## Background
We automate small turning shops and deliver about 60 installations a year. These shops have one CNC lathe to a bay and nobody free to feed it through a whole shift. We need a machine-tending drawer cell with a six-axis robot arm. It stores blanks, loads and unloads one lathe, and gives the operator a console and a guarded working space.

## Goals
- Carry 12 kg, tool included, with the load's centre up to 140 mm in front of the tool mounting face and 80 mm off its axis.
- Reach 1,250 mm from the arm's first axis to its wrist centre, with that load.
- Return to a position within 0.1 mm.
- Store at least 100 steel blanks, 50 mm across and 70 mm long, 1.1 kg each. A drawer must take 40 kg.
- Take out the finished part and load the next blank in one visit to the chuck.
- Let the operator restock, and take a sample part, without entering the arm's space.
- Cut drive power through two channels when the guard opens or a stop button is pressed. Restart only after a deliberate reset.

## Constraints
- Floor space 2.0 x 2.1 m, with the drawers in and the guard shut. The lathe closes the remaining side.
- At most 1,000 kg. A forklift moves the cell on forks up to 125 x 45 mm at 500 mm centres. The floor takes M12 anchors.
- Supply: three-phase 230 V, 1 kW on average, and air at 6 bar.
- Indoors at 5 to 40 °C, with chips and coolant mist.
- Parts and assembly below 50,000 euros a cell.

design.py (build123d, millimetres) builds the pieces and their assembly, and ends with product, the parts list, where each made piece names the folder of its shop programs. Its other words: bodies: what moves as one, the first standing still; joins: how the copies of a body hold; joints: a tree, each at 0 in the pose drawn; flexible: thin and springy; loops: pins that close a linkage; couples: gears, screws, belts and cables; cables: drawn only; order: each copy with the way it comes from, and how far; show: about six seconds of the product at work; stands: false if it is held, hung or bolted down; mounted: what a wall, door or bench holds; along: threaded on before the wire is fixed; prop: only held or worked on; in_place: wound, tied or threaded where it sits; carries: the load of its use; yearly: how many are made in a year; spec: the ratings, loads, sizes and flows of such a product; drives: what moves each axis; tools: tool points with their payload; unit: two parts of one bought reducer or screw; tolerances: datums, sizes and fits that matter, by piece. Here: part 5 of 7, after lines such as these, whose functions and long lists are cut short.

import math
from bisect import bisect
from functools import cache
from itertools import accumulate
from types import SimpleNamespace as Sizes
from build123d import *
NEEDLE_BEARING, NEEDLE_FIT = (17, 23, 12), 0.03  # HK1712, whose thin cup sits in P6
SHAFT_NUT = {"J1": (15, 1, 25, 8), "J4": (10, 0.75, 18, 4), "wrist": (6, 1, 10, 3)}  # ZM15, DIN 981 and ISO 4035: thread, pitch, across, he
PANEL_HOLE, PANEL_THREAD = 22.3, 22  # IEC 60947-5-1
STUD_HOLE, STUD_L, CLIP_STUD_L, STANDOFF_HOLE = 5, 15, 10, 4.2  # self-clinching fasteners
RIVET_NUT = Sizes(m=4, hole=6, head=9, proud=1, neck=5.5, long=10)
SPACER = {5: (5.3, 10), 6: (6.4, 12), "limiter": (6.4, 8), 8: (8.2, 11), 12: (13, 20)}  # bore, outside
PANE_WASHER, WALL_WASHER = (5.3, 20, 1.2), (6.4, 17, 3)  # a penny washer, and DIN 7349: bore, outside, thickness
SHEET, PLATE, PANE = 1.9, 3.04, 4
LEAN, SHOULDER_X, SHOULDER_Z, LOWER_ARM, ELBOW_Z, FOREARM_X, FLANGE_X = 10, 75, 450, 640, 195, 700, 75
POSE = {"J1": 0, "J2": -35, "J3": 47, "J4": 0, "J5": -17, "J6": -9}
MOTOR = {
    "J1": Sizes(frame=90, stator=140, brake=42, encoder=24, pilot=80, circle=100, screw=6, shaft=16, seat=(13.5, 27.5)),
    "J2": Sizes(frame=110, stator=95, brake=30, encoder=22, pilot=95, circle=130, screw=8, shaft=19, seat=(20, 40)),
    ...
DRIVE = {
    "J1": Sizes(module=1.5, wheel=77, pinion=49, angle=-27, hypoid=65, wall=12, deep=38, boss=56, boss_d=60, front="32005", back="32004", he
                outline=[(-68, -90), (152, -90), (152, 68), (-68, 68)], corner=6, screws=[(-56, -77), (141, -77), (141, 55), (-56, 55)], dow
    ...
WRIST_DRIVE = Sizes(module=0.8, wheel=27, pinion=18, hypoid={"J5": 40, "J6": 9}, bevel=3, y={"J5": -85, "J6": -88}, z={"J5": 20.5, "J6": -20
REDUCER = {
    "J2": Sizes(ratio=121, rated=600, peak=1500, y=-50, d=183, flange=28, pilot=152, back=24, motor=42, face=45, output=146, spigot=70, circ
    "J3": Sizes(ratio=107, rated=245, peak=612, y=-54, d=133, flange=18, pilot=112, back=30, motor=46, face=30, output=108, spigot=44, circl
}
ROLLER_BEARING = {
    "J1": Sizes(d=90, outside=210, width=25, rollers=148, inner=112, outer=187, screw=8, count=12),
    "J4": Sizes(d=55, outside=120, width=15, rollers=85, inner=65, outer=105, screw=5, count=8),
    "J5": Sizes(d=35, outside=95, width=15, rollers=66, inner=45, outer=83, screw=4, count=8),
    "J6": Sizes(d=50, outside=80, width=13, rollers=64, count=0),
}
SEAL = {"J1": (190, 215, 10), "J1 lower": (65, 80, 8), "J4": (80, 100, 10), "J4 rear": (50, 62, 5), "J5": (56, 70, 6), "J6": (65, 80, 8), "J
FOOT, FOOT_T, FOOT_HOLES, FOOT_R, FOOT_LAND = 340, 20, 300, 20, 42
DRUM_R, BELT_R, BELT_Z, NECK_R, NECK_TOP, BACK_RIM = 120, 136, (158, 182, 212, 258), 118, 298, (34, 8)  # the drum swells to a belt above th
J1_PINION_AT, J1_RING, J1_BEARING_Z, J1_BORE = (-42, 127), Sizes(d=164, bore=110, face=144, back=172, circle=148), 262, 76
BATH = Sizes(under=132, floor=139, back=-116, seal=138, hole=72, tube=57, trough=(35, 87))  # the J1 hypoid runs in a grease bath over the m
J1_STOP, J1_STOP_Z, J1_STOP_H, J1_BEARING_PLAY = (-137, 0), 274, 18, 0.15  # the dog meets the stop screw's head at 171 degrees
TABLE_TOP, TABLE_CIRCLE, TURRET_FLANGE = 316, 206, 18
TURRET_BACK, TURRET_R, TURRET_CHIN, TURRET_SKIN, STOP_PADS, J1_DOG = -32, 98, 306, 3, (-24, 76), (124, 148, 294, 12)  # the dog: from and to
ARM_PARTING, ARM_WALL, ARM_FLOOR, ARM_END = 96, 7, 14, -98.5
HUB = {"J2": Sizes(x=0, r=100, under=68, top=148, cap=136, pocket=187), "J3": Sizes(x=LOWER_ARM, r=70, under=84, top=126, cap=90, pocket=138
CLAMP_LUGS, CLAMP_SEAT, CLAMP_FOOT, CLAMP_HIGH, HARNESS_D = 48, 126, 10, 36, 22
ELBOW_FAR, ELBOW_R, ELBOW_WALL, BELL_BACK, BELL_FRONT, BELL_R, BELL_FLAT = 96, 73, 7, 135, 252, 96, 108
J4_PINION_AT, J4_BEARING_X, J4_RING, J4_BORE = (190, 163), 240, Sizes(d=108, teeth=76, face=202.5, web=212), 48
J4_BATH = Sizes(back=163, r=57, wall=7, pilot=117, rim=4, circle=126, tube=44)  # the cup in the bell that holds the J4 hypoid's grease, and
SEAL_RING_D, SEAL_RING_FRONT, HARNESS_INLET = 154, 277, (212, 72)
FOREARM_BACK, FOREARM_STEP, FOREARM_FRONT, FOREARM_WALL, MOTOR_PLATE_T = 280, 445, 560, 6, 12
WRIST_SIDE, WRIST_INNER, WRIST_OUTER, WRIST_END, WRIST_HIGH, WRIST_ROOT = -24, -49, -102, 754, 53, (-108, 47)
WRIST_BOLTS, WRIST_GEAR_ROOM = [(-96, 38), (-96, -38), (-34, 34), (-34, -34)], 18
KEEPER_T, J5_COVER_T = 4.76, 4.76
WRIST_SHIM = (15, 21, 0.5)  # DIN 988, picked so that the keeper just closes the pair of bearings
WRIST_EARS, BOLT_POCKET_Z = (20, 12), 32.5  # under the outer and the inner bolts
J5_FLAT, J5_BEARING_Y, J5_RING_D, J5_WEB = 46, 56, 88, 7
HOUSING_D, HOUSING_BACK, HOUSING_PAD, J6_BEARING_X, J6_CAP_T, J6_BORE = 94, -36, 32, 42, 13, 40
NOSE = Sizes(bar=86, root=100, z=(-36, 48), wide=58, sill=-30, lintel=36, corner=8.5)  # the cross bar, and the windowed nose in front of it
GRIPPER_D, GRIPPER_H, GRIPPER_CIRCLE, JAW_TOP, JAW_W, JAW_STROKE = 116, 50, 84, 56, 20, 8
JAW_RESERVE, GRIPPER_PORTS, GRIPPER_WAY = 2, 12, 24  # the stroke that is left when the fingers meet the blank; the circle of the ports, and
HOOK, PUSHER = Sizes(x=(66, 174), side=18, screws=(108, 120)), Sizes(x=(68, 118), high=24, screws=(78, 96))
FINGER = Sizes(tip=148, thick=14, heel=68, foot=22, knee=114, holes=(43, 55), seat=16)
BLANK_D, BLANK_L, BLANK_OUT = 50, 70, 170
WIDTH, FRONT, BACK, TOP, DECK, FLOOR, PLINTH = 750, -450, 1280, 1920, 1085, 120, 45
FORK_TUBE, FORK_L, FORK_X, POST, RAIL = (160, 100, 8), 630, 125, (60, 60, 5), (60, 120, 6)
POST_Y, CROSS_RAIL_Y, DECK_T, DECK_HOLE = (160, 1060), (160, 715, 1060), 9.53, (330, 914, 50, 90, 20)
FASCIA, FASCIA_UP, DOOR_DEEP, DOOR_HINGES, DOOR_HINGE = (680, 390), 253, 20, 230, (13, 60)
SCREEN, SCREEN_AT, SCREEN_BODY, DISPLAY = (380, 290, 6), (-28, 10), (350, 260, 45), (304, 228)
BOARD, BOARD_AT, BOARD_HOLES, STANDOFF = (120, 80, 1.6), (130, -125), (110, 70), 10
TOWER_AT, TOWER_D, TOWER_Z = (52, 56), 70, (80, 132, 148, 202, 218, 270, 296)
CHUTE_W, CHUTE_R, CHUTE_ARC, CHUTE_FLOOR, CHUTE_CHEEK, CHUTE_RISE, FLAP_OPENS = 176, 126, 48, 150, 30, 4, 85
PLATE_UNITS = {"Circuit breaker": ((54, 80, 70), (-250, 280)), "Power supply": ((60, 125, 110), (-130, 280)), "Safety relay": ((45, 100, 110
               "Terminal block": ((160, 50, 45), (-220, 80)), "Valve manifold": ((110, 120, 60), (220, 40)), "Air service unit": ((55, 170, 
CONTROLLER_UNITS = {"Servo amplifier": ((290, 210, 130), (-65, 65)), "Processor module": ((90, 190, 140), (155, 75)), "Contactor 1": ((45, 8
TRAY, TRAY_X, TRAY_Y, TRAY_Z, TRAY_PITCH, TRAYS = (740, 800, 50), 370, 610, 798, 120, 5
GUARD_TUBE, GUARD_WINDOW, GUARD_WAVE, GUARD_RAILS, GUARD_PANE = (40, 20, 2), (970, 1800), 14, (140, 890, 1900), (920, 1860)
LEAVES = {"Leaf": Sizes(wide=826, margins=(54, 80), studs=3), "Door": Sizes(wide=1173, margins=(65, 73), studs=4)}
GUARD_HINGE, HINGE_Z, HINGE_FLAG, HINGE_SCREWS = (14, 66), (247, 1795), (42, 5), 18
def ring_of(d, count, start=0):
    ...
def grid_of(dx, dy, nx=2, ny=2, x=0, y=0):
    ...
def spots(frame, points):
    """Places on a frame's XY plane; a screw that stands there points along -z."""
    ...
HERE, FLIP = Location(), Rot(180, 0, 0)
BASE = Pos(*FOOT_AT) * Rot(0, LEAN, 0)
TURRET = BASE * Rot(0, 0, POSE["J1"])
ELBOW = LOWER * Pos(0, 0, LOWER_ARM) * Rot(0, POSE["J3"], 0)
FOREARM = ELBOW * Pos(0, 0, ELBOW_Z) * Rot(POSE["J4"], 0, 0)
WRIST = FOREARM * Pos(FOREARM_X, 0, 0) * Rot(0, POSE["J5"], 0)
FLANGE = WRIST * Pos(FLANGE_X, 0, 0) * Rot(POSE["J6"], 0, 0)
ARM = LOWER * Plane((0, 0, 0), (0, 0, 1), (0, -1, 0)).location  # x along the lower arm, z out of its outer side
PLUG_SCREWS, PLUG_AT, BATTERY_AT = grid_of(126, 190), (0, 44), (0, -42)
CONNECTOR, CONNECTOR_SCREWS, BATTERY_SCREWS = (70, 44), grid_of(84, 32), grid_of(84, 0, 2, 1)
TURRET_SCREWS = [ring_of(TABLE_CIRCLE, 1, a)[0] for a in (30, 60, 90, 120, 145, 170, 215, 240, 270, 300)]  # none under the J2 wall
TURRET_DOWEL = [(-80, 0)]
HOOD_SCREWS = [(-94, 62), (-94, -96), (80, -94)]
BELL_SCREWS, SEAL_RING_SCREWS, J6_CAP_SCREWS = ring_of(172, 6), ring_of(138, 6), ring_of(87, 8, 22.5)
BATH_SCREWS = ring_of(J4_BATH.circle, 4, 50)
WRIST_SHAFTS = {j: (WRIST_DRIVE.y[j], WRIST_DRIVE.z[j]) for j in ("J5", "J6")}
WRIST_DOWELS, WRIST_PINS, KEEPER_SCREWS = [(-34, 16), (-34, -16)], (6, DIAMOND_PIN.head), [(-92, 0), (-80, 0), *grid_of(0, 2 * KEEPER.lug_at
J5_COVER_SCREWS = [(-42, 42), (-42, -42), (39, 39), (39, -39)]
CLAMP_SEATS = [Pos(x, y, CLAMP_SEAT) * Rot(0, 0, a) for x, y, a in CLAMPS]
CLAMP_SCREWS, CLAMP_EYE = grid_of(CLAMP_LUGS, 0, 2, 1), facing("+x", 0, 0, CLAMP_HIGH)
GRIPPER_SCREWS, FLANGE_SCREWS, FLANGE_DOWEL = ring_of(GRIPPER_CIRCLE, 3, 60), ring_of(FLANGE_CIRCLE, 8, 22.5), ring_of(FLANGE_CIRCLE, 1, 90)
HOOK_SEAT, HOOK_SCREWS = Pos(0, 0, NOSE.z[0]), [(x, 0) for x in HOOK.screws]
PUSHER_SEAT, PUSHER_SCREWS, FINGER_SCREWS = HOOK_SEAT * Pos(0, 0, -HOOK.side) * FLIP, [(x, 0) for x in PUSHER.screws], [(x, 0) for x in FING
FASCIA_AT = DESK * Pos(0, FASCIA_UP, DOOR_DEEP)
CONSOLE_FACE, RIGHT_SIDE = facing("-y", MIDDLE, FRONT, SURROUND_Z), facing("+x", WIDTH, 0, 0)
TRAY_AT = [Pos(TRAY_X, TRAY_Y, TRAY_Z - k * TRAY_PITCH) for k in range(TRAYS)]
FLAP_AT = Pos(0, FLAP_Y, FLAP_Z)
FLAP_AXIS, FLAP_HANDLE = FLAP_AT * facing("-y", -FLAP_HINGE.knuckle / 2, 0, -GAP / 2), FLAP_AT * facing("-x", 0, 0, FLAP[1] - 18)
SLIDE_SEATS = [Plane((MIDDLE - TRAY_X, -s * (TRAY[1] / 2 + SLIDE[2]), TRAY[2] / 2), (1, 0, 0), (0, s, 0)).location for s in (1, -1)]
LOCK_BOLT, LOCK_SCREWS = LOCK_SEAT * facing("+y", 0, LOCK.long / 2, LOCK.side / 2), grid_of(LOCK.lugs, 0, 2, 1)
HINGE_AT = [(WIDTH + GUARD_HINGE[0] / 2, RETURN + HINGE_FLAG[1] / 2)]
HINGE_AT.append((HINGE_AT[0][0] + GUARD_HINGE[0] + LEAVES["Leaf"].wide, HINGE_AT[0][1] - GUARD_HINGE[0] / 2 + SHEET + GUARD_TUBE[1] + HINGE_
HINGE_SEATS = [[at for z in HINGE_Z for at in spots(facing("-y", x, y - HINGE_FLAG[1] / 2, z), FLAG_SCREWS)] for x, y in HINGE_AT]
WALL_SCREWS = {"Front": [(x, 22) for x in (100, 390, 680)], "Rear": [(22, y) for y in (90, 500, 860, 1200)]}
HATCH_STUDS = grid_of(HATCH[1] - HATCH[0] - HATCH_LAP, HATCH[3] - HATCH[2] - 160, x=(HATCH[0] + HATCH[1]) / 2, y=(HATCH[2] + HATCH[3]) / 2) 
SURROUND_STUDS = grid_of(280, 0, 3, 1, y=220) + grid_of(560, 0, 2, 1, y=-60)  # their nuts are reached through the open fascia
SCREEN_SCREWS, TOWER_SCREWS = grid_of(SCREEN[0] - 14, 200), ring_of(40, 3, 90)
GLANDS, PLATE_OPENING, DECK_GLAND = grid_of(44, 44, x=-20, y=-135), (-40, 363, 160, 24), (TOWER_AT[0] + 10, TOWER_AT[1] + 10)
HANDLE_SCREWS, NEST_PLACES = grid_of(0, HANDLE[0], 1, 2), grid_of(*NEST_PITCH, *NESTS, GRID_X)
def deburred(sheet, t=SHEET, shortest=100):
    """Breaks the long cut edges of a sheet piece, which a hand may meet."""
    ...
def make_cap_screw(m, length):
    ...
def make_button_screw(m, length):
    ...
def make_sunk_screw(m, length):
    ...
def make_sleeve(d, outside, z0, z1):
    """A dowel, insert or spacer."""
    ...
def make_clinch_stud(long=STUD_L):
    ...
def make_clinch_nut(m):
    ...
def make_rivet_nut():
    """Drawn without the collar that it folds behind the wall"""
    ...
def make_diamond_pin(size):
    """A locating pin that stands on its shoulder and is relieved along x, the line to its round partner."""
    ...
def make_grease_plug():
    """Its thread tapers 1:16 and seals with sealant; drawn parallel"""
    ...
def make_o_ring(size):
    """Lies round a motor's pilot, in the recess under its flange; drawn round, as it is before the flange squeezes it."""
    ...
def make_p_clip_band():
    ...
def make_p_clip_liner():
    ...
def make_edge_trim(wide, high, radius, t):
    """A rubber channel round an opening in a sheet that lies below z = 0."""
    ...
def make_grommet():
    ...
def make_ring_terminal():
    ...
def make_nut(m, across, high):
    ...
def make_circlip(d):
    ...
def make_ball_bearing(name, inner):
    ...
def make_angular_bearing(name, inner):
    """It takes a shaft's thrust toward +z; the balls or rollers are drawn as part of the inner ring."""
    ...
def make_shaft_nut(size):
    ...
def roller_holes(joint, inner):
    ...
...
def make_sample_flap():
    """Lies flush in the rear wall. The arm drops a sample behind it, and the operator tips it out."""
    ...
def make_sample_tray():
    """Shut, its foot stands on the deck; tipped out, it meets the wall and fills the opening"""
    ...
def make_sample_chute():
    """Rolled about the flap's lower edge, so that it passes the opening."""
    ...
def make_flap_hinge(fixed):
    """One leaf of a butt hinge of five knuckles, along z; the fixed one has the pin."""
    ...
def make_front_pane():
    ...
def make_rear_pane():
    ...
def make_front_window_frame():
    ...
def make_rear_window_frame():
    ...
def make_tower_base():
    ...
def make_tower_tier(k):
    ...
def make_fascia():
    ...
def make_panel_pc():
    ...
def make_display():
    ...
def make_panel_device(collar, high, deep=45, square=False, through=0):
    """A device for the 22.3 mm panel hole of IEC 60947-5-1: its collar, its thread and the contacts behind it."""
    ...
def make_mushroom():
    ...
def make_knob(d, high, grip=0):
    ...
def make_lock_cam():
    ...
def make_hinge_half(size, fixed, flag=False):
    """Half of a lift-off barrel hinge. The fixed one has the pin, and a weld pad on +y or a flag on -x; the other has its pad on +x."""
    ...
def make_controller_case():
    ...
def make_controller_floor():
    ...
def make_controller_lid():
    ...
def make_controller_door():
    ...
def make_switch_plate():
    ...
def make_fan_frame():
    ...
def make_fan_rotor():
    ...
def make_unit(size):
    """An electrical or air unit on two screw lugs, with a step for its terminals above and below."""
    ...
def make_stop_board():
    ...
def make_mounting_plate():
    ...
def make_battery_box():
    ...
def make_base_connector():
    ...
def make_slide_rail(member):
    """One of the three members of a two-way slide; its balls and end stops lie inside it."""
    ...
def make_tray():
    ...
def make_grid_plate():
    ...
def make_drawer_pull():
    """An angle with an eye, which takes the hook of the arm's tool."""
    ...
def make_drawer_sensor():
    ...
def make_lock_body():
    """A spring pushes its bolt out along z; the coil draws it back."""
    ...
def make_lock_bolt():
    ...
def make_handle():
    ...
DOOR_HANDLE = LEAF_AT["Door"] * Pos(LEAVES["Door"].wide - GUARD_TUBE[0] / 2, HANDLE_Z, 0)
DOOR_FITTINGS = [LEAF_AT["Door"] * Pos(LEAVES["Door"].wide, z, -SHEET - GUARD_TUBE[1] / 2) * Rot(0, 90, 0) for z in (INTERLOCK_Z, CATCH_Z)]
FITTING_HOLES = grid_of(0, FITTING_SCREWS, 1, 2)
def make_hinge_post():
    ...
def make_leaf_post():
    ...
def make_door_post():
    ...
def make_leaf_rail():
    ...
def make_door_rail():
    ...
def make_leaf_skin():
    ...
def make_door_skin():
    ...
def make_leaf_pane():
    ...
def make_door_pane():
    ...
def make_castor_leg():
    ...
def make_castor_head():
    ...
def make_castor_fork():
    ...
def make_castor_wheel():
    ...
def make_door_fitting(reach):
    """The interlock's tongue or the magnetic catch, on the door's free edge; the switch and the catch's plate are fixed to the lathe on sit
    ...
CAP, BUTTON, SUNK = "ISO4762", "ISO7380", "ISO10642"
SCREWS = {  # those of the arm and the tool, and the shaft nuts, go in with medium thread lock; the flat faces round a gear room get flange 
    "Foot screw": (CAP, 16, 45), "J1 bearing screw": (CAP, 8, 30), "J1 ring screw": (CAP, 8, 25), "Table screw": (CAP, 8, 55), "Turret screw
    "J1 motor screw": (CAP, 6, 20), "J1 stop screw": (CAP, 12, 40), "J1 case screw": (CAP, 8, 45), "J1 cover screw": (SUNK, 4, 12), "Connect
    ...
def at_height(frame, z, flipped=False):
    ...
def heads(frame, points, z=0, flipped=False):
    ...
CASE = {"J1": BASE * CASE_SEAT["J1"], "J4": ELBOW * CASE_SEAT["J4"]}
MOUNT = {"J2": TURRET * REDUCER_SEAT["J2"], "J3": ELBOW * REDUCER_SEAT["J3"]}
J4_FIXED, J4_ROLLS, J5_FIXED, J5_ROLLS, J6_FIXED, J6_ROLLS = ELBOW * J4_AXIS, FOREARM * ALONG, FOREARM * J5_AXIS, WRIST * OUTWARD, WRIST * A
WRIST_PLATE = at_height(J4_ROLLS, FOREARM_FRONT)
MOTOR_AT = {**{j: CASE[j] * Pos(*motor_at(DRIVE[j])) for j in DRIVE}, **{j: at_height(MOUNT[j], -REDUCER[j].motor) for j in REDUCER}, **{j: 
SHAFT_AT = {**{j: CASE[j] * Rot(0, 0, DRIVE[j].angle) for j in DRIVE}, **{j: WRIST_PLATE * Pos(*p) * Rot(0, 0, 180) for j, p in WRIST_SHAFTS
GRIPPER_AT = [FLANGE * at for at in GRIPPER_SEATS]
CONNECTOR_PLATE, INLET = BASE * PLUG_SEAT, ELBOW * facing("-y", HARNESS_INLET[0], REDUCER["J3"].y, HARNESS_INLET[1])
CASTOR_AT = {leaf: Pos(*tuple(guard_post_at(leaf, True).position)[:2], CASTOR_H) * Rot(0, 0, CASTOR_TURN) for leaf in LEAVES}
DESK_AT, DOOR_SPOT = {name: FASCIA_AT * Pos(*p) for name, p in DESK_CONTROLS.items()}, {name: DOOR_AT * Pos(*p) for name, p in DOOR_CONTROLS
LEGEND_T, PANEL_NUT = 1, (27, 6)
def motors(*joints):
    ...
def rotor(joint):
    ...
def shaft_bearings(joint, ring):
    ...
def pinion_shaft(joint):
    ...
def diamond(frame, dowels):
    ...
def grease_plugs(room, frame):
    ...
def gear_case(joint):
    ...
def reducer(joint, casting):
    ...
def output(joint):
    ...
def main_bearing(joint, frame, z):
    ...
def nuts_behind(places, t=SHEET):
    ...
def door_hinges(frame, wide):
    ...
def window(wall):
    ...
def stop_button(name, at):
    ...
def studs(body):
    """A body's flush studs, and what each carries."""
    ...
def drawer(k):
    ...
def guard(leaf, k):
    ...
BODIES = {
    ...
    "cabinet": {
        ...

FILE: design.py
        "Surround washer": heads(CONSOLE_FACE, SURROUND_STUDS, -SHEET, True), "Surround nut": heads(CONSOLE_FACE, SURROUND_STUDS, -SHEET - 1, True),
        "Hatch": [RIGHT_SIDE], "Hatch frame": [at_height(RIGHT_SIDE, -SHEET)], "Hatch stud": heads(RIGHT_SIDE, HATCH_STUDS, -SHEET),
        "Hatch washer": nuts_behind(spots(RIGHT_SIDE, HATCH_STUDS), 2 * SHEET), "Hatch nut": nuts_behind(spots(RIGHT_SIDE, HATCH_STUDS), 2 * SHEET + 1),
        **window("Front"), **window("Rear"), "Wall cap": [Pos(0, 0, TOP)],
        "Wall washer": (wall_seats := heads(HERE, WALL_SCREWS["Front"] + WALL_SCREWS["Rear"], DECK + SHEET)), "Wall screw": [at_height(at, WALL_WASHER[2]) for at in wall_seats],
        "Flap hinge fixed leaf": [FLAP_AXIS],
        "Tower grommet": [Pos(*TOWER_AT, TOP)], "Tower base": [Pos(*TOWER_AT, TOP)], "Tower screw": heads(Pos(*TOWER_AT), TOWER_SCREWS, TOP - SHEET, True),
        **{name: [Pos(*TOWER_AT, TOP + TOWER_Z[k]) for k in tiers] for name, tiers in (("Tower terminal", [0]), ("Tower ring", [1, 3]), ("Tower green lamp", [2]), ("Tower red lamp", [4]), ("Tower cap", [5]))},
        "Guard hinge pin": [Pos(*HINGE_AT[0], z) for z in HINGE_Z], "Cabinet hinge screw": [at_height(at, SHEET) for at in HINGE_SEATS[0]],
        "Base": [BASE], "Foot screw": heads(BASE, grid_of(FOOT_HOLES, FOOT_HOLES), FOOT_T), **gear_case("J1"), **main_bearing("J1", BASE, J1_BEARING_Z),
        "J1 diamond pin": [diamond(CASE["J1"], DRIVE["J1"].dowels)], "J1 seal": [at_height(BASE, NECK_TOP, True)], "J1 lower seal": [at_height(BASE, BATH.seal)], **grease_plugs("base", BASE),
        "J1 stop sleeve": heads(BASE, [J1_STOP], J1_STOP_Z), "J1 stop screw": heads(BASE, [J1_STOP], J1_STOP_Z + J1_STOP_H),
        "Connector plate": [CONNECTOR_PLATE], "Connector plate screw": heads(CONNECTOR_PLATE, PLUG_SCREWS, PLATE),
        "Base connector": [CONNECTOR_PLATE * Pos(*PLUG_AT, PLATE)], "Connector screw": heads(CONNECTOR_PLATE * Pos(*PLUG_AT), CONNECTOR_SCREWS, PLATE + 3),
        "Battery box": [CONNECTOR_PLATE * Pos(*BATTERY_AT, PLATE)], "Battery box screw": heads(CONNECTOR_PLATE * Pos(*BATTERY_AT), BATTERY_SCREWS, PLATE + 3),
        "Connector clinch nut": heads(CONNECTOR_PLATE * Pos(*PLUG_AT), CONNECTOR_SCREWS, 0, True) + heads(CONNECTOR_PLATE * Pos(*BATTERY_AT), BATTERY_SCREWS, 0, True),
    },
    "turret": {
        "J1 ring gear": [TURRET], "J1 hub": [TURRET], "J1 ring screw": heads(TURRET, ring_of(J1_RING.circle, 8), J1_RING.back + 12), "J1 bearing inner ring": [at_height(TURRET, J1_BEARING_Z)],
        "J1 table": [TURRET], "Table screw": heads(TURRET, roller_holes("J1", True), TABLE_TOP - 13), "Turret dowel": heads(TURRET, TURRET_DOWEL, TABLE_TOP - 8),
        "Turret": [TURRET], "Turret screw": heads(TURRET, TURRET_SCREWS, TABLE_TOP + TURRET_FLANGE - 8), **reducer("J2", TURRET),
        "Motor hood": [at_height(MOTOR_AT["J2"], -TURRET_SKIN)], "Hood screw": heads(MOUNT["J2"], HOOD_SCREWS, -9),
    },
    "lower arm": {
        "Lower arm": [ARM], **output("J2"), **output("J3"), "Hub cap screw": [ARM * Pos(h.x, 0, hub_face(j) + ARM_FLOOR + 11) for j, h in HUB.items()],
        "Harness clamp": [ARM * at for at in CLAMP_SEATS], "Clamp spacer": (lugs := [p for at in CLAMP_SEATS for p in spots(ARM * at, CLAMP_SCREWS)]), "Harness clamp screw": [at_height(at, CLAMP_FOOT) for at in lugs],
        "Harness tie": [ARM * at * CLAMP_EYE * Rot(0, 0, -45) * Rot(-90, 0, 0) for at in CLAMP_SEATS],
    },

    "elbow": {
        "Elbow": [ELBOW], "Elbow connector": [INLET], **reducer("J3", ELBOW), **gear_case("J4"), **main_bearing("J4", J4_FIXED, J4_BEARING_X),
        "J4 seal ring": [J4_FIXED], "J4 seal": [at_height(J4_FIXED, SEAL_RING_FRONT, True)], "Seal ring screw": heads(J4_FIXED, SEAL_RING_SCREWS, BELL_FRONT + 17),
        "J4 bath cover": [J4_FIXED], "J4 rear seal": [at_height(J4_FIXED, J4_BATH.back + 2.5 - SEAL["J4 rear"][2])], "J4 bath screw": heads(J4_FIXED, BATH_SCREWS, J4_BATH.back - J4_BATH.rim, True), **grease_plugs("elbow", ELBOW),
        "Bell cover": [at_height(J4_FIXED, BELL_BACK - PLATE)], "Bell cover screw": heads(J4_FIXED, BELL_SCREWS, BELL_BACK - PLATE, True),
    },
    "forearm": {
        "Forearm": [FOREARM], "J4 spindle": [J4_ROLLS], "J4 bearing inner ring": [at_height(J4_ROLLS, J4_BEARING_X)], "J4 ring gear": [J4_ROLLS], "Forearm screw": heads(J4_ROLLS, roller_holes("J4", True), J4_RING.web, True),
        "Wrist motor plate": [WRIST_PLATE], **motors("J5", "J6"), "Wrist dowel": heads(WRIST_PLATE, WRIST_DOWELS[:1], -8), "Wrist diamond pin": [diamond(WRIST_PLATE, WRIST_DOWELS)], "Wrist body": [FOREARM], **grease_plugs("wrist", FOREARM),
        "Wrist outer screw": heads(WRIST_PLATE, WRIST_BOLTS[:2], MOTOR_PLATE_T + WRIST_EARS[0]), "Wrist inner screw": heads(WRIST_PLATE, WRIST_BOLTS[2:], MOTOR_PLATE_T + WRIST_EARS[1]),
        **shaft_bearings("wrist", "outer ring"), "Wrist bearing shim": [at_height(SHAFT_AT[joint], KEEPER_SEAT) for joint in WRIST_SHAFTS],
        "Bearing keeper": [at_height(WRIST_PLATE, KEEPER_SEAT)], "Wrist keeper screw, thread lock": heads(WRIST_PLATE, KEEPER_SCREWS, KEEPER_SEAT - KEEPER_T, True),
        **main_bearing("J5", J5_FIXED, J5_BEARING_Y), "J5 seal": [at_height(J5_FIXED, -WRIST_INNER)], "J5 cover": [at_height(J5_FIXED, -WRIST_OUTER)], "J5 cover screw": heads(J5_FIXED, J5_COVER_SCREWS, J5_COVER_T - WRIST_OUTER),
    },
    "wrist": {
        "Wrist housing": [WRIST], "J5 hub": [J5_ROLLS], "J5 bearing inner ring": [at_height(J5_ROLLS, J5_BEARING_Y)], "J5 ring gear": [J5_ROLLS], "J5 hub screw": heads(J5_ROLLS, roller_holes("J5", True), J5_RING_FACE),
        "Cross needle bearing": [at_height(J5_ROLLS, CROSS_NEEDLES)], "Cross bearing outer ring": [at_height(J5_ROLLS, CROSS_BEARING)], "J6 bearing outer ring": [at_height(J6_FIXED, J6_BEARING_X)], "J6 cap": [J6_FIXED],
        "J6 cap screw": heads(J6_FIXED, J6_CAP_SCREWS, front := J6_BEARING_X + ROLLER_BEARING["J6"].width + J6_CAP_T), "J6 seal": [at_height(J6_FIXED, front, True)], "J6 rear seal": [at_height(J6_FIXED, HOUSING_BACK)],
    },
    "flange": {
        "Tool flange": [J6_ROLLS], "J6 bearing inner ring": [at_height(J6_ROLLS, J6_BEARING_X)], "Bevel ring": [J6_ROLLS], "Bevel set screw": [J6_ROLLS * at for at in BEVEL_SET_SCREWS],
        "Flange dowel": heads(J6_ROLLS, FLANGE_DOWEL, FLANGE_X - 6), "Tool bracket": [FLANGE], "Flange screw": heads(J6_ROLLS, FLANGE_SCREWS, FLANGE_X + 12),
        "Drawer hook": [FLANGE * HOOK_SEAT], "Hook screw": heads(FLANGE, HOOK_SCREWS, NOSE.sill), "Pusher": [FLANGE * PUSHER_SEAT], "Pusher screw": heads(FLANGE * PUSHER_SEAT, PUSHER_SCREWS, PUSHER.high - 8),
        "Gripper body": GRIPPER_AT, "Gripper screw": [p for at in GRIPPER_AT for p in heads(at, GRIPPER_SCREWS, 35)],
    },
    **{f"{j} motor": rotor(j) for j in POSE},
    **{f"{j} pinion": pinion_shaft(j) for j in SHAFT_AT},
    "J6 cross shaft": {"Bevel pinion": [J5_ROLLS], "Cross bearing inner ring": [at_height(J5_ROLLS, CROSS_BEARING)], "J6 ring gear": [J5_ROLLS], "J6 ring circlip": [at_height(J5_ROLLS, J6_RING_SEAT[1] + 0.05)]},
    **{f"gripper {g + 1}": {"Gripper piston": [at_height(at, JAW_RESERVE)]} for g, at in enumerate(GRIPPER_AT)},
    **{f"gripper {g + 1} jaw {k + 1}": {"Gripper jaw": [jaw := at * Rot(0, 0, 120 * k) * Pos(JAW_RESERVE, 0)], "Finger": [jaw], "Finger screw": heads(jaw, FINGER_SCREWS, JAW_TOP + FINGER.seat)} for g, at in enumerate(GRIPPER_AT) for k in range(3)},
    **{f"workpiece {g + 1}": {"Workpiece": [at_height(at, BLANK_OUT - BLANK_L)]} for g, at in enumerate(GRIPPER_AT)},
    **{f"{end} slide {k + 1}": {"Slide middle rail": [at * side]} for k, at in enumerate(TRAY_AT) for end, side in zip(("front", "rear"), SLIDE_SEATS)},
    **{f"drawer {k + 1}": drawer(k) for k in range(TRAYS)},
    **{f"drawer lock {k}": {"Drawer lock bolt": [at * LOCK_BOLT]} for k, at in enumerate(TRAY_AT, 1)},
    "guard leaf": {**guard("Leaf", 0), "Guard hinge pin": [Pos(*HINGE_AT[1], z) for z in HINGE_Z], "Hinge spacer": HINGE_SEATS[1], "Leaf hinge screw": [at_height(at, SHEET + GUARD_TUBE[1]) for at in HINGE_SEATS[1]]},
    "guard door": {**guard("Door", 1), "Door handle": [DOOR_HANDLE], "Handle spacer": heads(DOOR_HANDLE, HANDLE_SCREWS, -SHEET - GUARD_TUBE[1]),
                   "Door handle screw": heads(DOOR_HANDLE, HANDLE_SCREWS, -SHEET - GUARD_TUBE[1], True),
                   "Interlock tongue": [at_height(DOOR_FITTINGS[0], RIVET_NUT.proud)], "Door catch": [at_height(DOOR_FITTINGS[1], RIVET_NUT.proud)],
                   "Door rivet nut": (fitting_nuts := [p for at in DOOR_FITTINGS for p in spots(at, FITTING_HOLES)]), "Door fitting screw": [at_height(at, RIVET_NUT.proud + 4) for at in fitting_nuts]},
    **{f"{leaf.lower()} castor {part}": {f"Castor {part}": [CASTOR_AT[leaf]]} for leaf in LEAVES for part in ("fork", "wheel")},
    "fascia": {
        "Fascia": [FASCIA_AT], "Fascia hinge socket": door_hinges(FASCIA_AT, FASCIA[0]), **studs("fascia"),
        "Panel PC": [FASCIA_AT * Pos(*SCREEN_AT)], "Touch screen": [FASCIA_AT * Pos(*SCREEN_AT)], "Screen screw": heads(FASCIA_AT * Pos(*SCREEN_AT), SCREEN_SCREWS, -SHEET, True),
        **stop_button("Emergency stop", DESK_AT["stop"]), "Reset button body": [DESK_AT["reset"]], "Reset button cap": [at_height(DESK_AT["reset"], 6)],
        "Main switch body": [DESK_AT["main"]], "Main switch knob": [at_height(DESK_AT["main"], 24)], "Fascia lock barrel": [DESK_AT["lock"]], "Fascia device nut": nuts_behind(DESK_AT.values()),
    },
    "sample flap": {"Sample flap": [FLAP_AT], "Sample tray": [FLAP_AT], "Sample chute": [at_height(FLAP_AT, CHUTE_RISE + SHEET)], "Flap hinge leaf": [FLAP_AXIS],
                    "Flap handle": [FLAP_HANDLE], "Flap handle screw": heads(FLAP_HANDLE, HANDLE_SCREWS, -SHEET, True)},
    "fascia lock": {"Fascia lock cam": [DESK_AT["lock"]]},
}
COPIES = {}  # piece: (copy, body, place)
for body_name, members in BODIES.items():
    for piece, places in members.items():
        for place in places:
            COPIES.setdefault(piece, []).append((f"{piece}-{len(COPIES.get(piece, [])) + 1}", body_name, place))


def placed(name, shape=None):
    """All copies of a piece; a screw takes its shape from its size."""
    if shape is None:
        standard, m, length = SCREWS[name]
        shape = {CAP: make_cap_screw, BUTTON: make_button_screw, SUNK: make_sunk_screw}[standard](m, length)
    return [at * shape for _, _, at in COPIES[name]]


if __name__ == "__main__":
    assembly = Compound(children=[
        *placed("Fork tube", deburred(make_fork_tube(), FORK_TUBE[2])),  # Fork tube
        *placed("Outrigger", make_outrigger()),  # Outrigger
        *placed("Levelling foot", make_levelling_foot()),  # Levelling foot
        *placed("Floor pan", deburred(make_floor_pan(), PLATE)),  # Floor pan
        *placed("Floor gland", make_panel_device(28, 18, 16, through=14)),  # Floor gland
        *placed("Floor gland nut", make_nut(PANEL_THREAD, *PANEL_NUT)),  # Floor gland nut
        *placed("Console clinch nut", make_clinch_nut(6)),  # Console clinch nut
        *placed("Plinth clinch nut", make_clinch_nut(5)),  # Plinth clinch nut
        *placed("Sill", make_sill()),  # Sill
        *placed("Side sill", make_side_sill()),  # Side sill
        *placed("Controller rail", make_controller_rail()),  # Controller rail
        *placed("Front post", make_front_post()),  # Front post
        *placed("Rear post", make_rear_post()),  # Rear post
        *placed("Side rail", make_side_rail()),  # Side rail
        *placed("Cross rail", make_cross_rail()),  # Cross rail
        *placed("Slide cabinet rail", make_slide_rail("cabinet")),  # Slide cabinet rail
        *placed("Slide screw"),  # Slide screw
        *placed("Drawer sensor", make_drawer_sensor()),  # Drawer sensor
        *placed("Sensor screw"),  # Sensor screw
        *placed("Drawer lock body", make_lock_body()),  # Drawer lock body
        *placed("Drawer lock bolt", make_lock_bolt()),  # Drawer lock bolt
        *placed("Lock screw"),  # Lock screw
        *placed("Deck", make_deck()),  # Deck
        *placed("Deck screw"),  # Deck screw
        *placed("Deck trim", make_edge_trim(*DECK_HOLE[2:], DECK_T)),  # Deck trim
        *placed("Deck gland", make_panel_device(28, 18, 16, through=14)),  # Deck gland
        *placed("Deck gland nut", make_nut(PANEL_THREAD, *PANEL_NUT)),  # Deck gland nut
        *placed("Riser wedge", make_riser_wedge()),  # Riser wedge
        *placed("Riser back", make_riser_back()),  # Riser back
        *placed("Riser plate", make_riser_plate()),  # Riser plate
        *placed("Front plinth", deburred(make_front_plinth())),  # Front plinth
        *placed("End plinth", deburred(make_end_plinth())),  # End plinth
        *placed("Plinth screw"),  # Plinth screw
        *placed("Loading panel", deburred(make_loading_panel())),  # Loading panel
        *placed("End panel", deburred(make_end_panel())),  # End panel
        *placed("End cap", deburred(make_end_cap())),  # End cap
        *placed("End panel screw"),  # End panel screw
        *placed("Lathe socket", make_panel_device(30, 14, 30)),  # Lathe socket
        *placed("Lathe socket nut", make_nut(PANEL_THREAD, *PANEL_NUT)),  # Lathe socket nut
        *placed("Mounting plate", make_mounting_plate()),  # Mounting plate
        *placed("Mounting plate screw"),  # Mounting plate screw
        *placed("Plate trim", make_edge_trim(*PLATE_OPENING[2:], 10, SHEET)),  # Plate trim
        *placed("Earth stud", make_clinch_stud()),  # Earth stud
        *placed("Loom stud", make_clinch_stud(CLIP_STUD_L)),  # Loom stud
        *placed("Stay stud", make_clinch_stud()),  # Stay stud
        *placed("Earth terminal", make_ring_terminal()),  # Earth terminal
        *placed("Earth washer", make_sleeve(5.3, 10, 0, 0.6)),  # Earth washer
        *placed("Earth nut", make_nut(5, 8, 4.7)),  # Earth nut
        *placed("Stay eye", make_ring_terminal()),  # Stay eye
        *placed("Stay nut", make_nut(5, 8, 4.7)),  # Stay nut
        *placed("Loom clip", make_p_clip_band()),  # Loom clip
        *placed("Loom clip liner", make_p_clip_liner()),  # Loom clip liner
        *placed("Loom nut", make_nut(5, 8, 4.7)),  # Loom nut
        *placed("Circuit breaker", make_unit(PLATE_UNITS["Circuit breaker"][0])),  # Circuit breaker
        *placed("Power supply", make_unit(PLATE_UNITS["Power supply"][0])),  # Power supply
        *placed("Safety relay", make_unit(PLATE_UNITS["Safety relay"][0])),  # Safety relay
        *placed("IO module", make_unit(PLATE_UNITS["IO module"][0])),  # IO module
        *placed("Terminal block", make_unit(PLATE_UNITS["Terminal block"][0])),  # Terminal block
        *placed("Valve manifold", make_unit(PLATE_UNITS["Valve manifold"][0])),  # Valve manifold
        *placed("Air service unit", make_unit(PLATE_UNITS["Air service unit"][0])),  # Air service unit
        *placed("Unit screw"),  # Unit screw
        *placed("Unit clinch nut", make_clinch_nut(4)),  # Unit clinch nut
        *placed("Controller case", make_controller_case()),  # Controller case
        *placed("Controller floor", make_controller_floor()),  # Controller floor
        *placed("Controller lid", make_controller_lid()),  # Controller lid
        *placed("Controller screw"),  # Controller screw
        *placed("Controller lid screw"),  # Controller lid screw
        *placed("Servo amplifier", make_unit(CONTROLLER_UNITS["Servo amplifier"][0])),  # Servo amplifier
        *placed("Processor module", make_unit(CONTROLLER_UNITS["Processor module"][0])),  # Processor module
        *placed("Contactor 1", make_unit(CONTROLLER_UNITS["Contactor 1"][0])),  # Contactor 1
        *placed("Contactor 2", make_unit(CONTROLLER_UNITS["Contactor 2"][0])),  # Contactor 2
        *placed("Controller unit screw"),  # Controller unit screw
        *placed("Controller clinch nut", make_clinch_nut(4)),  # Controller clinch nut
        *placed("Board standoff", make_sleeve(3, STANDOFF_HOLE, 0, STANDOFF)),  # Board standoff
        *placed("Stop board", make_stop_board()),  # Stop board
        *placed("Board screw"),  # Board screw
        *placed("Cable gland", make_panel_device(28, 18, 16, through=14)),  # Cable gland
        *placed("Gland nut", make_nut(PANEL_THREAD, *PANEL_NUT)),  # Gland nut
        *placed("Controller door", deburred(make_controller_door(), shortest=30)),  # Controller door
        *placed("Switch plate", make_switch_plate()),  # Switch plate
        *placed("Door hinge pin", make_hinge_half(DOOR_HINGE, True)),  # Door hinge pin
        *placed("Door hinge socket", make_hinge_half(DOOR_HINGE, False)),  # Door hinge socket
        *placed("Fan frame", make_fan_frame()),  # Fan frame
        *placed("Fan rotor", make_fan_rotor()),  # Fan rotor
        *placed("Fan screw"),  # Fan screw
        *placed("Mode switch body", make_panel_device(29.5, 11)),  # Mode switch body
        *placed("Mode switch knob", make_knob(24, 10, 12)),  # Mode switch knob
        *placed("Start button body", make_panel_device(29.5, 11)),  # Start button body
        *placed("Start button cap", make_knob(28, 14)),  # Start button cap
        *placed("Controller stop legend", make_sleeve(PANEL_HOLE, 56, 0, LEGEND_T)),  # Controller stop legend
        *placed("Controller stop body", make_panel_device(29.5, 11)),  # Controller stop body
        *placed("Controller stop head", make_mushroom()),  # Controller stop head
        *placed("Isolator body", make_panel_device(60, 12, square=True)),  # Isolator body
        *placed("Isolator knob", make_knob(46, 6, 16)),  # Isolator knob
        *placed("Service port", make_panel_device(46, 16, square=True)),  # Service port
        *placed("Door lock barrel", make_panel_device(28, 3, DOOR_DEEP + SHEET, through=13)),  # Door lock barrel
        *placed("Door lock cam", make_lock_cam()),  # Door lock cam
        *placed("Door device nut", make_nut(PANEL_THREAD, *PANEL_NUT)),  # Door device nut
        *placed("Console", deburred(make_console())),  # Console
        *placed("Desk", deburred(make_desk())),  # Desk
        *placed("Console screw"),  # Console screw
        *placed("Fascia hinge pin", make_hinge_half(DOOR_HINGE, True)),  # Fascia hinge pin
        *placed("Surround", deburred(make_surround())),  # Surround
        *placed("Surround stud", make_clinch_stud()),  # Surround stud
        *placed("Surround washer", make_sleeve(5.3, 10, 0, 1)),  # Surround washer
        *placed("Surround nut", make_nut(5, 8, 4.7)),  # Surround nut
        *placed("Hatch", deburred(make_hatch())),  # Hatch
        *placed("Hatch frame", make_hatch_frame()),  # Hatch frame
        *placed("Hatch stud", make_weld_stud()),  # Hatch stud
        *placed("Hatch washer", make_sleeve(5.3, 10, 0, 1)),  # Hatch washer
        *placed("Hatch nut", make_nut(5, 8, 4.7)),  # Hatch nut
        *placed("Front wall", deburred(make_front_wall())),  # Front wall
        *placed("Front pane", make_front_pane()),  # Front pane
        *placed("Front window frame", deburred(make_front_window_frame())),  # Front window frame
        *placed("Front window stud", make_clinch_stud()),  # Front window stud
        *placed("Front window nut", make_nut(5, 8, 4.7)),  # Front window nut
        *placed("Rear wall", deburred(make_rear_wall())),  # Rear wall
        *placed("Rear pane", make_rear_pane()),  # Rear pane
        *placed("Rear window frame", deburred(make_rear_window_frame())),  # Rear window frame
        *placed("Rear window stud", make_clinch_stud()),  # Rear window stud
        *placed("Rear window nut", make_nut(5, 8, 4.7)),  # Rear window nut
        *placed("Wall cap", deburred(make_wall_cap())),  # Wall cap
        *placed("Wall washer", make_sleeve(*WALL_WASHER[:2], 0, WALL_WASHER[2])),  # Wall washer
        *placed("Wall screw"),  # Wall screw
        *placed("Sample chute", make_sample_chute()),  # Sample chute
        *placed("Sample flap", deburred(make_sample_flap())),  # Sample flap
        *placed("Sample tray", deburred(make_sample_tray())),  # Sample tray
        *placed("Flap hinge fixed leaf", make_flap_hinge(True)),  # Flap hinge fixed leaf
        *placed("Flap hinge leaf", make_flap_hinge(False)),  # Flap hinge leaf
        *placed("Flap handle", make_handle()),  # Flap handle
        *placed("Flap handle screw"),  # Flap handle screw
        *placed("Tower grommet", make_grommet()),  # Tower grommet
        *placed("Tower base", make_tower_base()),  # Tower base
        *placed("Tower screw"),  # Tower screw
        *placed("Tower terminal", make_tower_tier(0)),  # Tower terminal
        *placed("Tower ring", make_tower_tier(1)),  # Tower ring
        *placed("Tower green lamp", make_tower_tier(2)),  # Tower green lamp
        *placed("Tower red lamp", make_tower_tier(4)),  # Tower red lamp
        *placed("Tower cap", make_tower_tier(5)),  # Tower cap
        *placed("Guard hinge pin", make_hinge_half(GUARD_HINGE, True, True)),  # Guard hinge pin
        *placed("Cabinet hinge screw"),  # Cabinet hinge screw
        *placed("Base", make_base()),  # Base
        *placed("Foot screw"),  # Foot screw
        *placed("J1 gear case", make_j1_gear_case()),  # J1 gear case
        *placed("J1 motor stator", make_motor_stator("J1")),  # J1 motor stator
        *placed("J1 motor brake", make_motor_brake("J1")),  # J1 motor brake
        *placed("J1 motor encoder", make_motor_encoder("J1")),  # J1 motor encoder
        *placed("J1 motor O-ring", make_o_ring("J1")),  # J1 motor O-ring
        *placed("J1 motor screw"),  # J1 motor screw
        *placed("J1 front bearing outer ring", make_angular_bearing(DRIVE["J1"].front, False)),  # J1 front bearing outer ring
        *placed("J1 back bearing outer ring", make_angular_bearing(DRIVE["J1"].back, False)),  # J1 back bearing outer ring
        *placed("J1 grease plug", make_grease_plug()),  # J1 grease plug
        *placed("J1 case dowel", make_sleeve(0, 6, 0, 16)),  # J1 case dowel
        *placed("J1 case screw"),  # J1 case screw
        *placed("J1 gear cover", make_j1_gear_cover()),  # J1 gear cover
        *placed("J1 cover screw"),  # J1 cover screw
        *placed("J1 bearing outer ring", make_roller_bearing("J1", False)),  # J1 bearing outer ring
        *placed("J1 bearing screw"),  # J1 bearing screw
        *placed("J1 diamond pin", make_diamond_pin("J1")),  # J1 diamond pin
        *placed("J1 seal", make_seal("J1")),  # J1 seal
        *placed("J1 lower seal", make_seal("J1 lower")),  # J1 lower seal
        *placed("Base grease plug", make_grease_plug()),  # Base grease plug
        *placed("J1 stop sleeve", make_sleeve(*SPACER[12], 0, J1_STOP_H)),  # J1 stop sleeve
        *placed("J1 stop screw"),  # J1 stop screw
        *placed("Connector plate", make_connector_plate()),  # Connector plate
        *placed("Connector plate screw"),  # Connector plate screw
        *placed("Base connector", make_base_connector()),  # Base connector
        *placed("Connector screw"),  # Connector screw
        *placed("Battery box", make_battery_box()),  # Battery box
        *placed("Battery box screw"),  # Battery box screw
        *placed("Connector clinch nut", make_clinch_nut(4)),  # Connector clinch nut
        *placed("J1 ring gear", make_j1_ring_gear()),  # J1 ring gear
        *placed("J1 hub", make_j1_hub()),  # J1 hub
        *placed("J1 ring screw"),  # J1 ring screw
        *placed("J1 bearing inner ring", make_roller_bearing("J1", True)),  # J1 bearing inner ring
        *placed("J1 table", make_j1_table()),  # J1 table
        *placed("Table screw"),  # Table screw
        *placed("Turret dowel", make_sleeve(0, 6, 0, 16)),  # Turret dowel
        *placed("Turret", make_turret()),  # Turret
        *placed("Turret screw"),  # Turret screw
        *placed("J2 reducer case", make_reducer_case("J2")),  # J2 reducer case
        *placed("J2 reducer screw"),  # J2 reducer screw
        *placed("J2 motor stator", make_motor_stator("J2")),  # J2 motor stator
        *placed("J2 motor brake", make_motor_brake("J2")),  # J2 motor brake
        *placed("J2 motor encoder", make_motor_encoder("J2")),  # J2 motor encoder
        *placed("J2 motor O-ring", make_o_ring("J2")),  # J2 motor O-ring
        *placed("J2 motor screw"),  # J2 motor screw
        *placed("J2 grease plug", make_grease_plug()),  # J2 grease plug
        *placed("Motor hood", make_motor_hood()),  # Motor hood
        *placed("Hood screw"),  # Hood screw
        *placed("Lower arm", make_lower_arm()),  # Lower arm
        *placed("J2 reducer output", make_reducer_output("J2")),  # J2 reducer output
        *placed("J2 output screw"),  # J2 output screw
        *placed("J2 cap", make_j2_cap()),  # J2 cap
        *placed("J3 reducer output", make_reducer_output("J3")),  # J3 reducer output
        *placed("J3 output screw"),  # J3 output screw
        *placed("J3 cap", make_j3_cap()),  # J3 cap
        *placed("Hub cap screw"),  # Hub cap screw
        *placed("Harness clamp", make_harness_clamp()),  # Harness clamp
        *placed("Harness tie", make_cable_tie_tie()),  # Harness tie
        *placed("Clamp spacer", make_sleeve(*SPACER["limiter"], 0, CLAMP_FOOT)),  # Clamp spacer
        *placed("Harness clamp screw"),  # Harness clamp screw
        *placed("Elbow", make_elbow()),  # Elbow
        *placed("Elbow connector", make_panel_device(34, 36, 17)),  # Elbow connector
        *placed("J3 reducer case", make_reducer_case("J3")),  # J3 reducer case
        *placed("J3 reducer screw"),  # J3 reducer screw
        *placed("J3 motor stator", make_motor_stator("J3")),  # J3 motor stator
        *placed("J3 motor brake", make_motor_brake("J3")),  # J3 motor brake
        *placed("J3 motor encoder", make_motor_encoder("J3")),  # J3 motor encoder
        *placed("J3 motor O-ring", make_o_ring("J3")),  # J3 motor O-ring
        *placed("J3 motor screw"),  # J3 motor screw
        *placed("J3 grease plug", make_grease_plug()),  # J3 grease plug
        *placed("J4 gear case", make_j4_gear_case()),  # J4 gear case
        *placed("J4 motor stator", make_motor_stator("J4")),  # J4 motor stator
        *placed("J4 motor brake", make_motor_brake("J4")),  # J4 motor brake
        *placed("J4 motor encoder", make_motor_encoder("J4")),  # J4 motor encoder
        *placed("J4 motor O-ring", make_o_ring("J4")),  # J4 motor O-ring
        *placed("J4 motor screw"),  # J4 motor screw
        *placed("J4 front bearing outer ring", make_angular_bearing(DRIVE["J4"].front, False)),  # J4 front bearing outer ring
        *placed("J4 back bearing outer ring", make_angular_bearing(DRIVE["J4"].back, False)),  # J4 back bearing outer ring
        *placed("J4 grease plug", make_grease_plug()),  # J4 grease plug
        *placed("J4 case dowel", make_sleeve(0, 6, 0, 16)),  # J4 case dowel
        *placed("J4 case screw"),  # J4 case screw
        *placed("J4 gear cover", make_j4_gear_cover()),  # J4 gear cover
        *placed("J4 cover screw"),  # J4 cover screw
        *placed("J4 bearing outer ring", make_roller_bearing("J4", False)),  # J4 bearing outer ring
        *placed("J4 bearing screw"),  # J4 bearing screw
        *placed("J4 seal ring", make_j4_seal_ring()),  # J4 seal ring
        *placed("J4 seal", make_seal("J4")),  # J4 seal
        *placed("Seal ring screw"),  # Seal ring screw
        *placed("J4 bath cover", make_j4_bath_cover()),  # J4 bath cover
        *placed("J4 rear seal", make_seal("J4 rear")),  # J4 rear seal
        *placed("J4 bath screw"),  # J4 bath screw
        *placed("Elbow grease plug", make_grease_plug()),  # Elbow grease plug
        *placed("Bell cover", make_bell_cover()),  # Bell cover
        *placed("Bell cover screw"),  # Bell cover screw
        *placed("Forearm", make_forearm()),  # Forearm
        *placed("J4 spindle", make_j4_spindle()),  # J4 spindle
        *placed("J4 bearing inner ring", make_roller_bearing("J4", True)),  # J4 bearing inner ring
        *placed("J4 ring gear", make_j4_ring_gear()),  # J4 ring gear
        *placed("Forearm screw"),  # Forearm screw
        *placed("Wrist motor plate", make_wrist_motor_plate()),  # Wrist motor plate
        *placed("Wrist motor stator", make_motor_stator("wrist")),  # Wrist motor stator
        *placed("Wrist motor brake", make_motor_brake("wrist")),  # Wrist motor brake
        *placed("Wrist motor encoder", make_motor_encoder("wrist")),  # Wrist motor encoder
        *placed("Wrist motor O-ring", make_o_ring("wrist")),  # Wrist motor O-ring
        *placed("Wrist motor screw"),  # Wrist motor screw
        *placed("Wrist dowel", make_sleeve(0, 6, 0, 28)),  # Wrist dowel
        *placed("Wrist diamond pin", make_diamond_pin("wrist")),  # Wrist diamond pin
        *placed("Wrist body", make_wrist_body()),  # Wrist body
        *placed("Wrist grease plug", make_grease_plug()),  # Wrist grease plug
        *placed("Wrist outer screw"),  # Wrist outer screw
        *placed("Wrist inner screw"),  # Wrist inner screw
        *placed("Wrist front bearing outer ring", make_ball_bearing("6800", False)),  # Wrist front bearing outer ring
        *placed("Wrist back bearing outer ring", make_angular_bearing("708A", False)),  # Wrist back bearing outer ring
        *placed("Wrist bearing shim", make_sleeve(*WRIST_SHIM[:2], 0, WRIST_SHIM[2])),  # Wrist bearing shim
        *placed("Bearing keeper", make_bearing_keeper()),  # Bearing keeper
        *placed("Wrist keeper screw, thread lock"),  # Wrist keeper screw, thread lock
        *placed("J5 bearing outer ring", make_roller_bearing("J5", False)),  # J5 bearing outer ring
        *placed("J5 bearing screw"),  # J5 bearing screw
        *placed("J5 seal", make_seal("J5")),  # J5 seal
        *placed("J5 cover", make_j5_cover()),  # J5 cover
        *placed("J5 cover screw"),  # J5 cover screw
        *placed("Wrist housing", make_wrist_housing()),  # Wrist housing
        *placed("J5 hub", make_j5_hub()),  # J5 hub
        *placed("J5 bearing inner ring", make_roller_bearing("J5", True)),  # J5 bearing inner ring
        *placed("J5 ring gear", make_j5_ring_gear()),  # J5 ring gear
        *placed("J5 hub screw"),  # J5 hub screw
        *placed("Cross needle bearing", make_sleeve(*NEEDLE_BEARING[:2], 0, NEEDLE_BEARING[2])),  # Cross needle bearing
        *placed("Cross bearing outer ring", make_ball_bearing("6902", False)),  # Cross bearing outer ring
        *placed("J6 bearing outer ring", make_roller_bearing("J6", False)),  # J6 bearing outer ring
        *placed("J6 cap", make_j6_cap()),  # J6 cap
        *placed("J6 cap screw"),  # J6 cap screw
        *placed("J6 seal", make_seal("J6")),  # J6 seal
        *placed("J6 rear seal", make_seal("J6 rear")),  # J6 rear seal
        *placed("Tool flange", make_tool_flange()),  # Tool flange
        *placed("J6 bearing inner ring", make_roller_bearing("J6", True)),  # J6 bearing inner ring
        *placed("Bevel ring", make_bevel_ring()),  # Bevel ring
        *placed("Bevel set screw", make_dog_screw()),  # Bevel set screw
        *placed("Flange dowel", make_sleeve(0, 4, 0, 16)),  # Flange dowel
        *placed("Tool bracket", make_tool_bracket()),  # Tool bracket
        *placed("Flange screw"),  # Flange screw
        *placed("Drawer hook", make_drawer_hook()),  # Drawer hook
        *placed("Hook screw"),  # Hook screw
        *placed("Pusher", make_pusher()),  # Pusher
        *placed("Pusher screw"),  # Pusher screw
        *placed("Gripper body", make_gripper_body()),  # Gripper body
        *placed("Gripper screw"),  # Gripper screw
        *placed("J1 motor rotor", make_motor_rotor("J1")),  # J1 motor rotor
        *placed("J1 pinion", make_j1_pinion()),  # J1 pinion
        *placed("J1 pinion circlip", make_circlip(MOTOR["J1"].shaft)),  # J1 pinion circlip

        *placed("J2 motor rotor", make_motor_rotor("J2")),  # J2 motor rotor
        *placed("J2 reducer input", make_reducer_input("J2")),  # J2 reducer input
        *placed("J3 motor rotor", make_motor_rotor("J3")),  # J3 motor rotor
        *placed("J3 reducer input", make_reducer_input("J3")),  # J3 reducer input
        *placed("J4 motor rotor", make_motor_rotor("J4")),  # J4 motor rotor
        *placed("J4 pinion", make_j4_pinion()),  # J4 pinion
        *placed("J4 pinion circlip", make_circlip(MOTOR["J4"].shaft)),  # J4 pinion circlip
        *placed("Wrist motor rotor", make_motor_rotor("wrist")),  # Wrist motor rotor
        *placed("Wrist pinion", make_wrist_pinion()),  # Wrist pinion
        *placed("Wrist pinion circlip", make_circlip(MOTOR["wrist"].shaft)),  # Wrist pinion circlip
        *placed("J1 hypoid pinion", make_hypoid_pinion("J1")),  # J1 hypoid pinion
        *placed("J1 front bearing inner ring", make_angular_bearing(DRIVE["J1"].front, True)),  # J1 front bearing inner ring
        *placed("J1 back bearing inner ring", make_angular_bearing(DRIVE["J1"].back, True)),  # J1 back bearing inner ring
        *placed("J1 wheel spacer", make_wheel_spacer("J1")),  # J1 wheel spacer
        *placed("J1 wheel", make_j1_wheel()),  # J1 wheel
        *placed("J1 wheel nut", make_shaft_nut("J1")),  # J1 wheel nut
        *placed("J4 hypoid pinion", make_hypoid_pinion("J4")),  # J4 hypoid pinion
        *placed("J4 front bearing inner ring", make_angular_bearing(DRIVE["J4"].front, True)),  # J4 front bearing inner ring
        *placed("J4 back bearing inner ring", make_angular_bearing(DRIVE["J4"].back, True)),  # J4 back bearing inner ring
        *placed("J4 wheel spacer", make_wheel_spacer("J4")),  # J4 wheel spacer
        *placed("J4 wheel", make_j4_wheel()),  # J4 wheel
        *placed("J4 wheel nut", make_shaft_nut("J4")),  # J4 wheel nut
        *placed("J5 hypoid pinion", make_wrist_hypoid_pinion()),  # J5 hypoid pinion
        *placed("Wrist front bearing inner ring", make_ball_bearing("6800", True)),  # Wrist front bearing inner ring
        *placed("Wrist back bearing inner ring", make_angular_bearing("708A", True)),  # Wrist back bearing inner ring
        *placed("Wrist wheel spacer", make_sleeve(*SPACER[8], 0, WRIST_BEARINGS["708A"][0] - MOTOR["wrist"].seat[1])),  # Wrist wheel spacer
        *placed("Wrist wheel", make_wrist_wheel()),  # Wrist wheel
        *placed("Wrist wheel nut", make_nut(SHAFT_NUT["wrist"][0], *SHAFT_NUT["wrist"][2:])),  # Wrist wheel nut
        *placed("J6 hypoid pinion", make_wrist_hypoid_pinion()),  # J6 hypoid pinion
        *placed("Bevel pinion", make_bevel_pinion()),  # Bevel pinion
        *placed("Cross bearing inner ring", make_ball_bearing("6902", True)),  # Cross bearing inner ring
        *placed("J6 ring gear", make_j6_ring_gear()),  # J6 ring gear
        *placed("J6 ring circlip", make_circlip(12)),  # J6 ring circlip
        *placed("Gripper piston", make_gripper_piston()),  # Gripper piston
        *placed("Gripper jaw", make_gripper_jaw()),  # Gripper jaw
        *placed("Finger", make_finger()),  # Finger
        *placed("Finger screw"),  # Finger screw
        *placed("Workpiece", make_blank()),  # Workpiece
        *placed("Slide middle rail", make_slide_rail("middle")),  # Slide middle rail
        *placed("Slide drawer rail", make_slide_rail("drawer")),  # Slide drawer rail
        *placed("Tray", deburred(make_tray(), shortest=700)),  # Tray
        *placed("Tray screw"),  # Tray screw
        *placed("Grid plate", make_grid_plate()),  # Grid plate
        *placed("Grid screw"),  # Grid screw
        *placed("Grid stud", make_clinch_stud()),  # Grid stud
        *placed("Grid nut", make_nut(5, 8, 4.7)),  # Grid nut
        *placed("Drawer pull", make_drawer_pull()),  # Drawer pull
        *placed("Pull screw"),  # Pull screw
        *placed("Grid clinch nut", make_clinch_nut(4)),  # Grid clinch nut
        *placed("Pull clinch nut", make_clinch_nut(4)),  # Pull clinch nut
        *placed("Tray handle", make_handle()),  # Tray handle
        *placed("Tray handle screw"),  # Tray handle screw
        *placed("Blank", make_blank()),  # Blank
        *placed("Leaf skin", deburred(make_leaf_skin())),  # Leaf skin
        *placed("Hinge post", make_hinge_post()),  # Hinge post
        *placed("Leaf post", make_leaf_post()),  # Leaf post
        *placed("Leaf rail", make_leaf_rail()),  # Leaf rail
        *placed("Guard hinge socket", make_hinge_half(GUARD_HINGE, False)),  # Guard hinge socket
        *placed("Castor leg", make_castor_leg()),  # Castor leg
        *placed("Castor head", make_castor_head()),  # Castor head
        *placed("Leaf stud", make_clinch_stud()),  # Leaf stud
        *placed("Leaf pane", make_leaf_pane()),  # Leaf pane
        *placed("Leaf washer", make_sleeve(*PANE_WASHER[:2], 0, PANE_WASHER[2])),  # Leaf washer
        *placed("Leaf nut", make_nut(5, 8, 4.7)),  # Leaf nut
        *placed("Hinge spacer", make_sleeve(*SPACER[5], 0, GUARD_TUBE[1])),  # Hinge spacer
        *placed("Leaf hinge screw"),  # Leaf hinge screw
        *placed("Door skin", deburred(make_door_skin())),  # Door skin
        *placed("Door post", make_door_post()),  # Door post
        *placed("Door rail", make_door_rail()),  # Door rail
        *placed("Door stud", make_clinch_stud()),  # Door stud
        *placed("Door pane", make_door_pane()),  # Door pane
        *placed("Door washer", make_sleeve(*PANE_WASHER[:2], 0, PANE_WASHER[2])),  # Door washer
        *placed("Door nut", make_nut(5, 8, 4.7)),  # Door nut
        *placed("Door handle", make_handle()),  # Door handle
        *placed("Handle spacer", make_sleeve(*SPACER[6], 0, GUARD_TUBE[1])),  # Handle spacer
        *placed("Door handle screw"),  # Door handle screw
        *placed("Interlock tongue", make_door_fitting(52)),  # Interlock tongue
        *placed("Door catch", make_door_fitting(16)),  # Door catch
        *placed("Door rivet nut", make_rivet_nut()),  # Door rivet nut
        *placed("Door fitting screw"),  # Door fitting screw
        *placed("Castor fork", make_castor_fork()),  # Castor fork
        *placed("Castor wheel", make_castor_wheel()),  # Castor wheel
        *placed("Fascia", deburred(make_fascia())),  # Fascia
        *placed("Fascia hinge socket", make_hinge_half(DOOR_HINGE, False)),  # Fascia hinge socket
        *placed("Panel PC", make_panel_pc()),  # Panel PC
        *placed("Touch screen", make_display()),  # Touch screen
        *placed("Screen screw"),  # Screen screw
        *placed("Emergency stop legend", make_sleeve(PANEL_HOLE, 60, 0, LEGEND_T)),  # Emergency stop legend
        *placed("Emergency stop body", make_panel_device(29.5, 11)),  # Emergency stop body
        *placed("Emergency stop head", make_mushroom()),  # Emergency stop head
        *placed("Reset button body", make_panel_device(56, 6, square=True)),  # Reset button body
        *placed("Reset button cap", make_knob(24, 12)),  # Reset button cap
        *placed("Main switch body", make_panel_device(66, 24, square=True)),  # Main switch body
        *placed("Main switch knob", make_knob(48, 6, 18)),  # Main switch knob
        *placed("Fascia lock barrel", make_panel_device(28, 3, DOOR_DEEP + SHEET, through=13)),  # Fascia lock barrel
        *placed("Fascia device nut", make_nut(PANEL_THREAD, *PANEL_NUT)),  # Fascia device nut
        *placed("Fascia lock cam", make_lock_cam()),  # Fascia lock cam
    ])


# ---------------------------------------------------------------- the product

GREY, ANTHRACITE, IVORY, YELLOW, BLACK = "#b4b4b4 paint", "#363a3f paint", "#d2d2d0 paint", "#ffd90f paint", "#151515 paint"
SERVO = {size: f"AC servo motor {watts} W, 230 V, {torque} N m rated, 5000 rpm, with 24 V spring brake {brake} N m and absolute encoder"
         for size, watts, torque, brake in (("J1", 1500, 4.8, 5), ("J2", 2000, 7.2, 12), ("J3", 1000, 3.2, 5), ("J4", 400, 1.27, 1.5), ("wrist", 200, 0.64, 0.8))}
CYCLOID = {j: f"cycloidal reducer {r.d} mm, ratio {r.ratio}, {r.rated} N m rated, {r.peak} N m to start and stop, with main bearings, shaft seal and face O-rings" for j, r in REDUCER.items()}
HYPOID_RATIO = {**{j: d.hypoid for j, d in DRIVE.items()}, **WRIST_DRIVE.hypoid}
HYPOID = {j: f"hypoid reducer set, ratio {ratio}, a lapped pair" for j, ratio in HYPOID_RATIO.items()}
BEVEL = f"spiral bevel reducer set, ratio {WRIST_DRIVE.bevel}, a lapped pair"
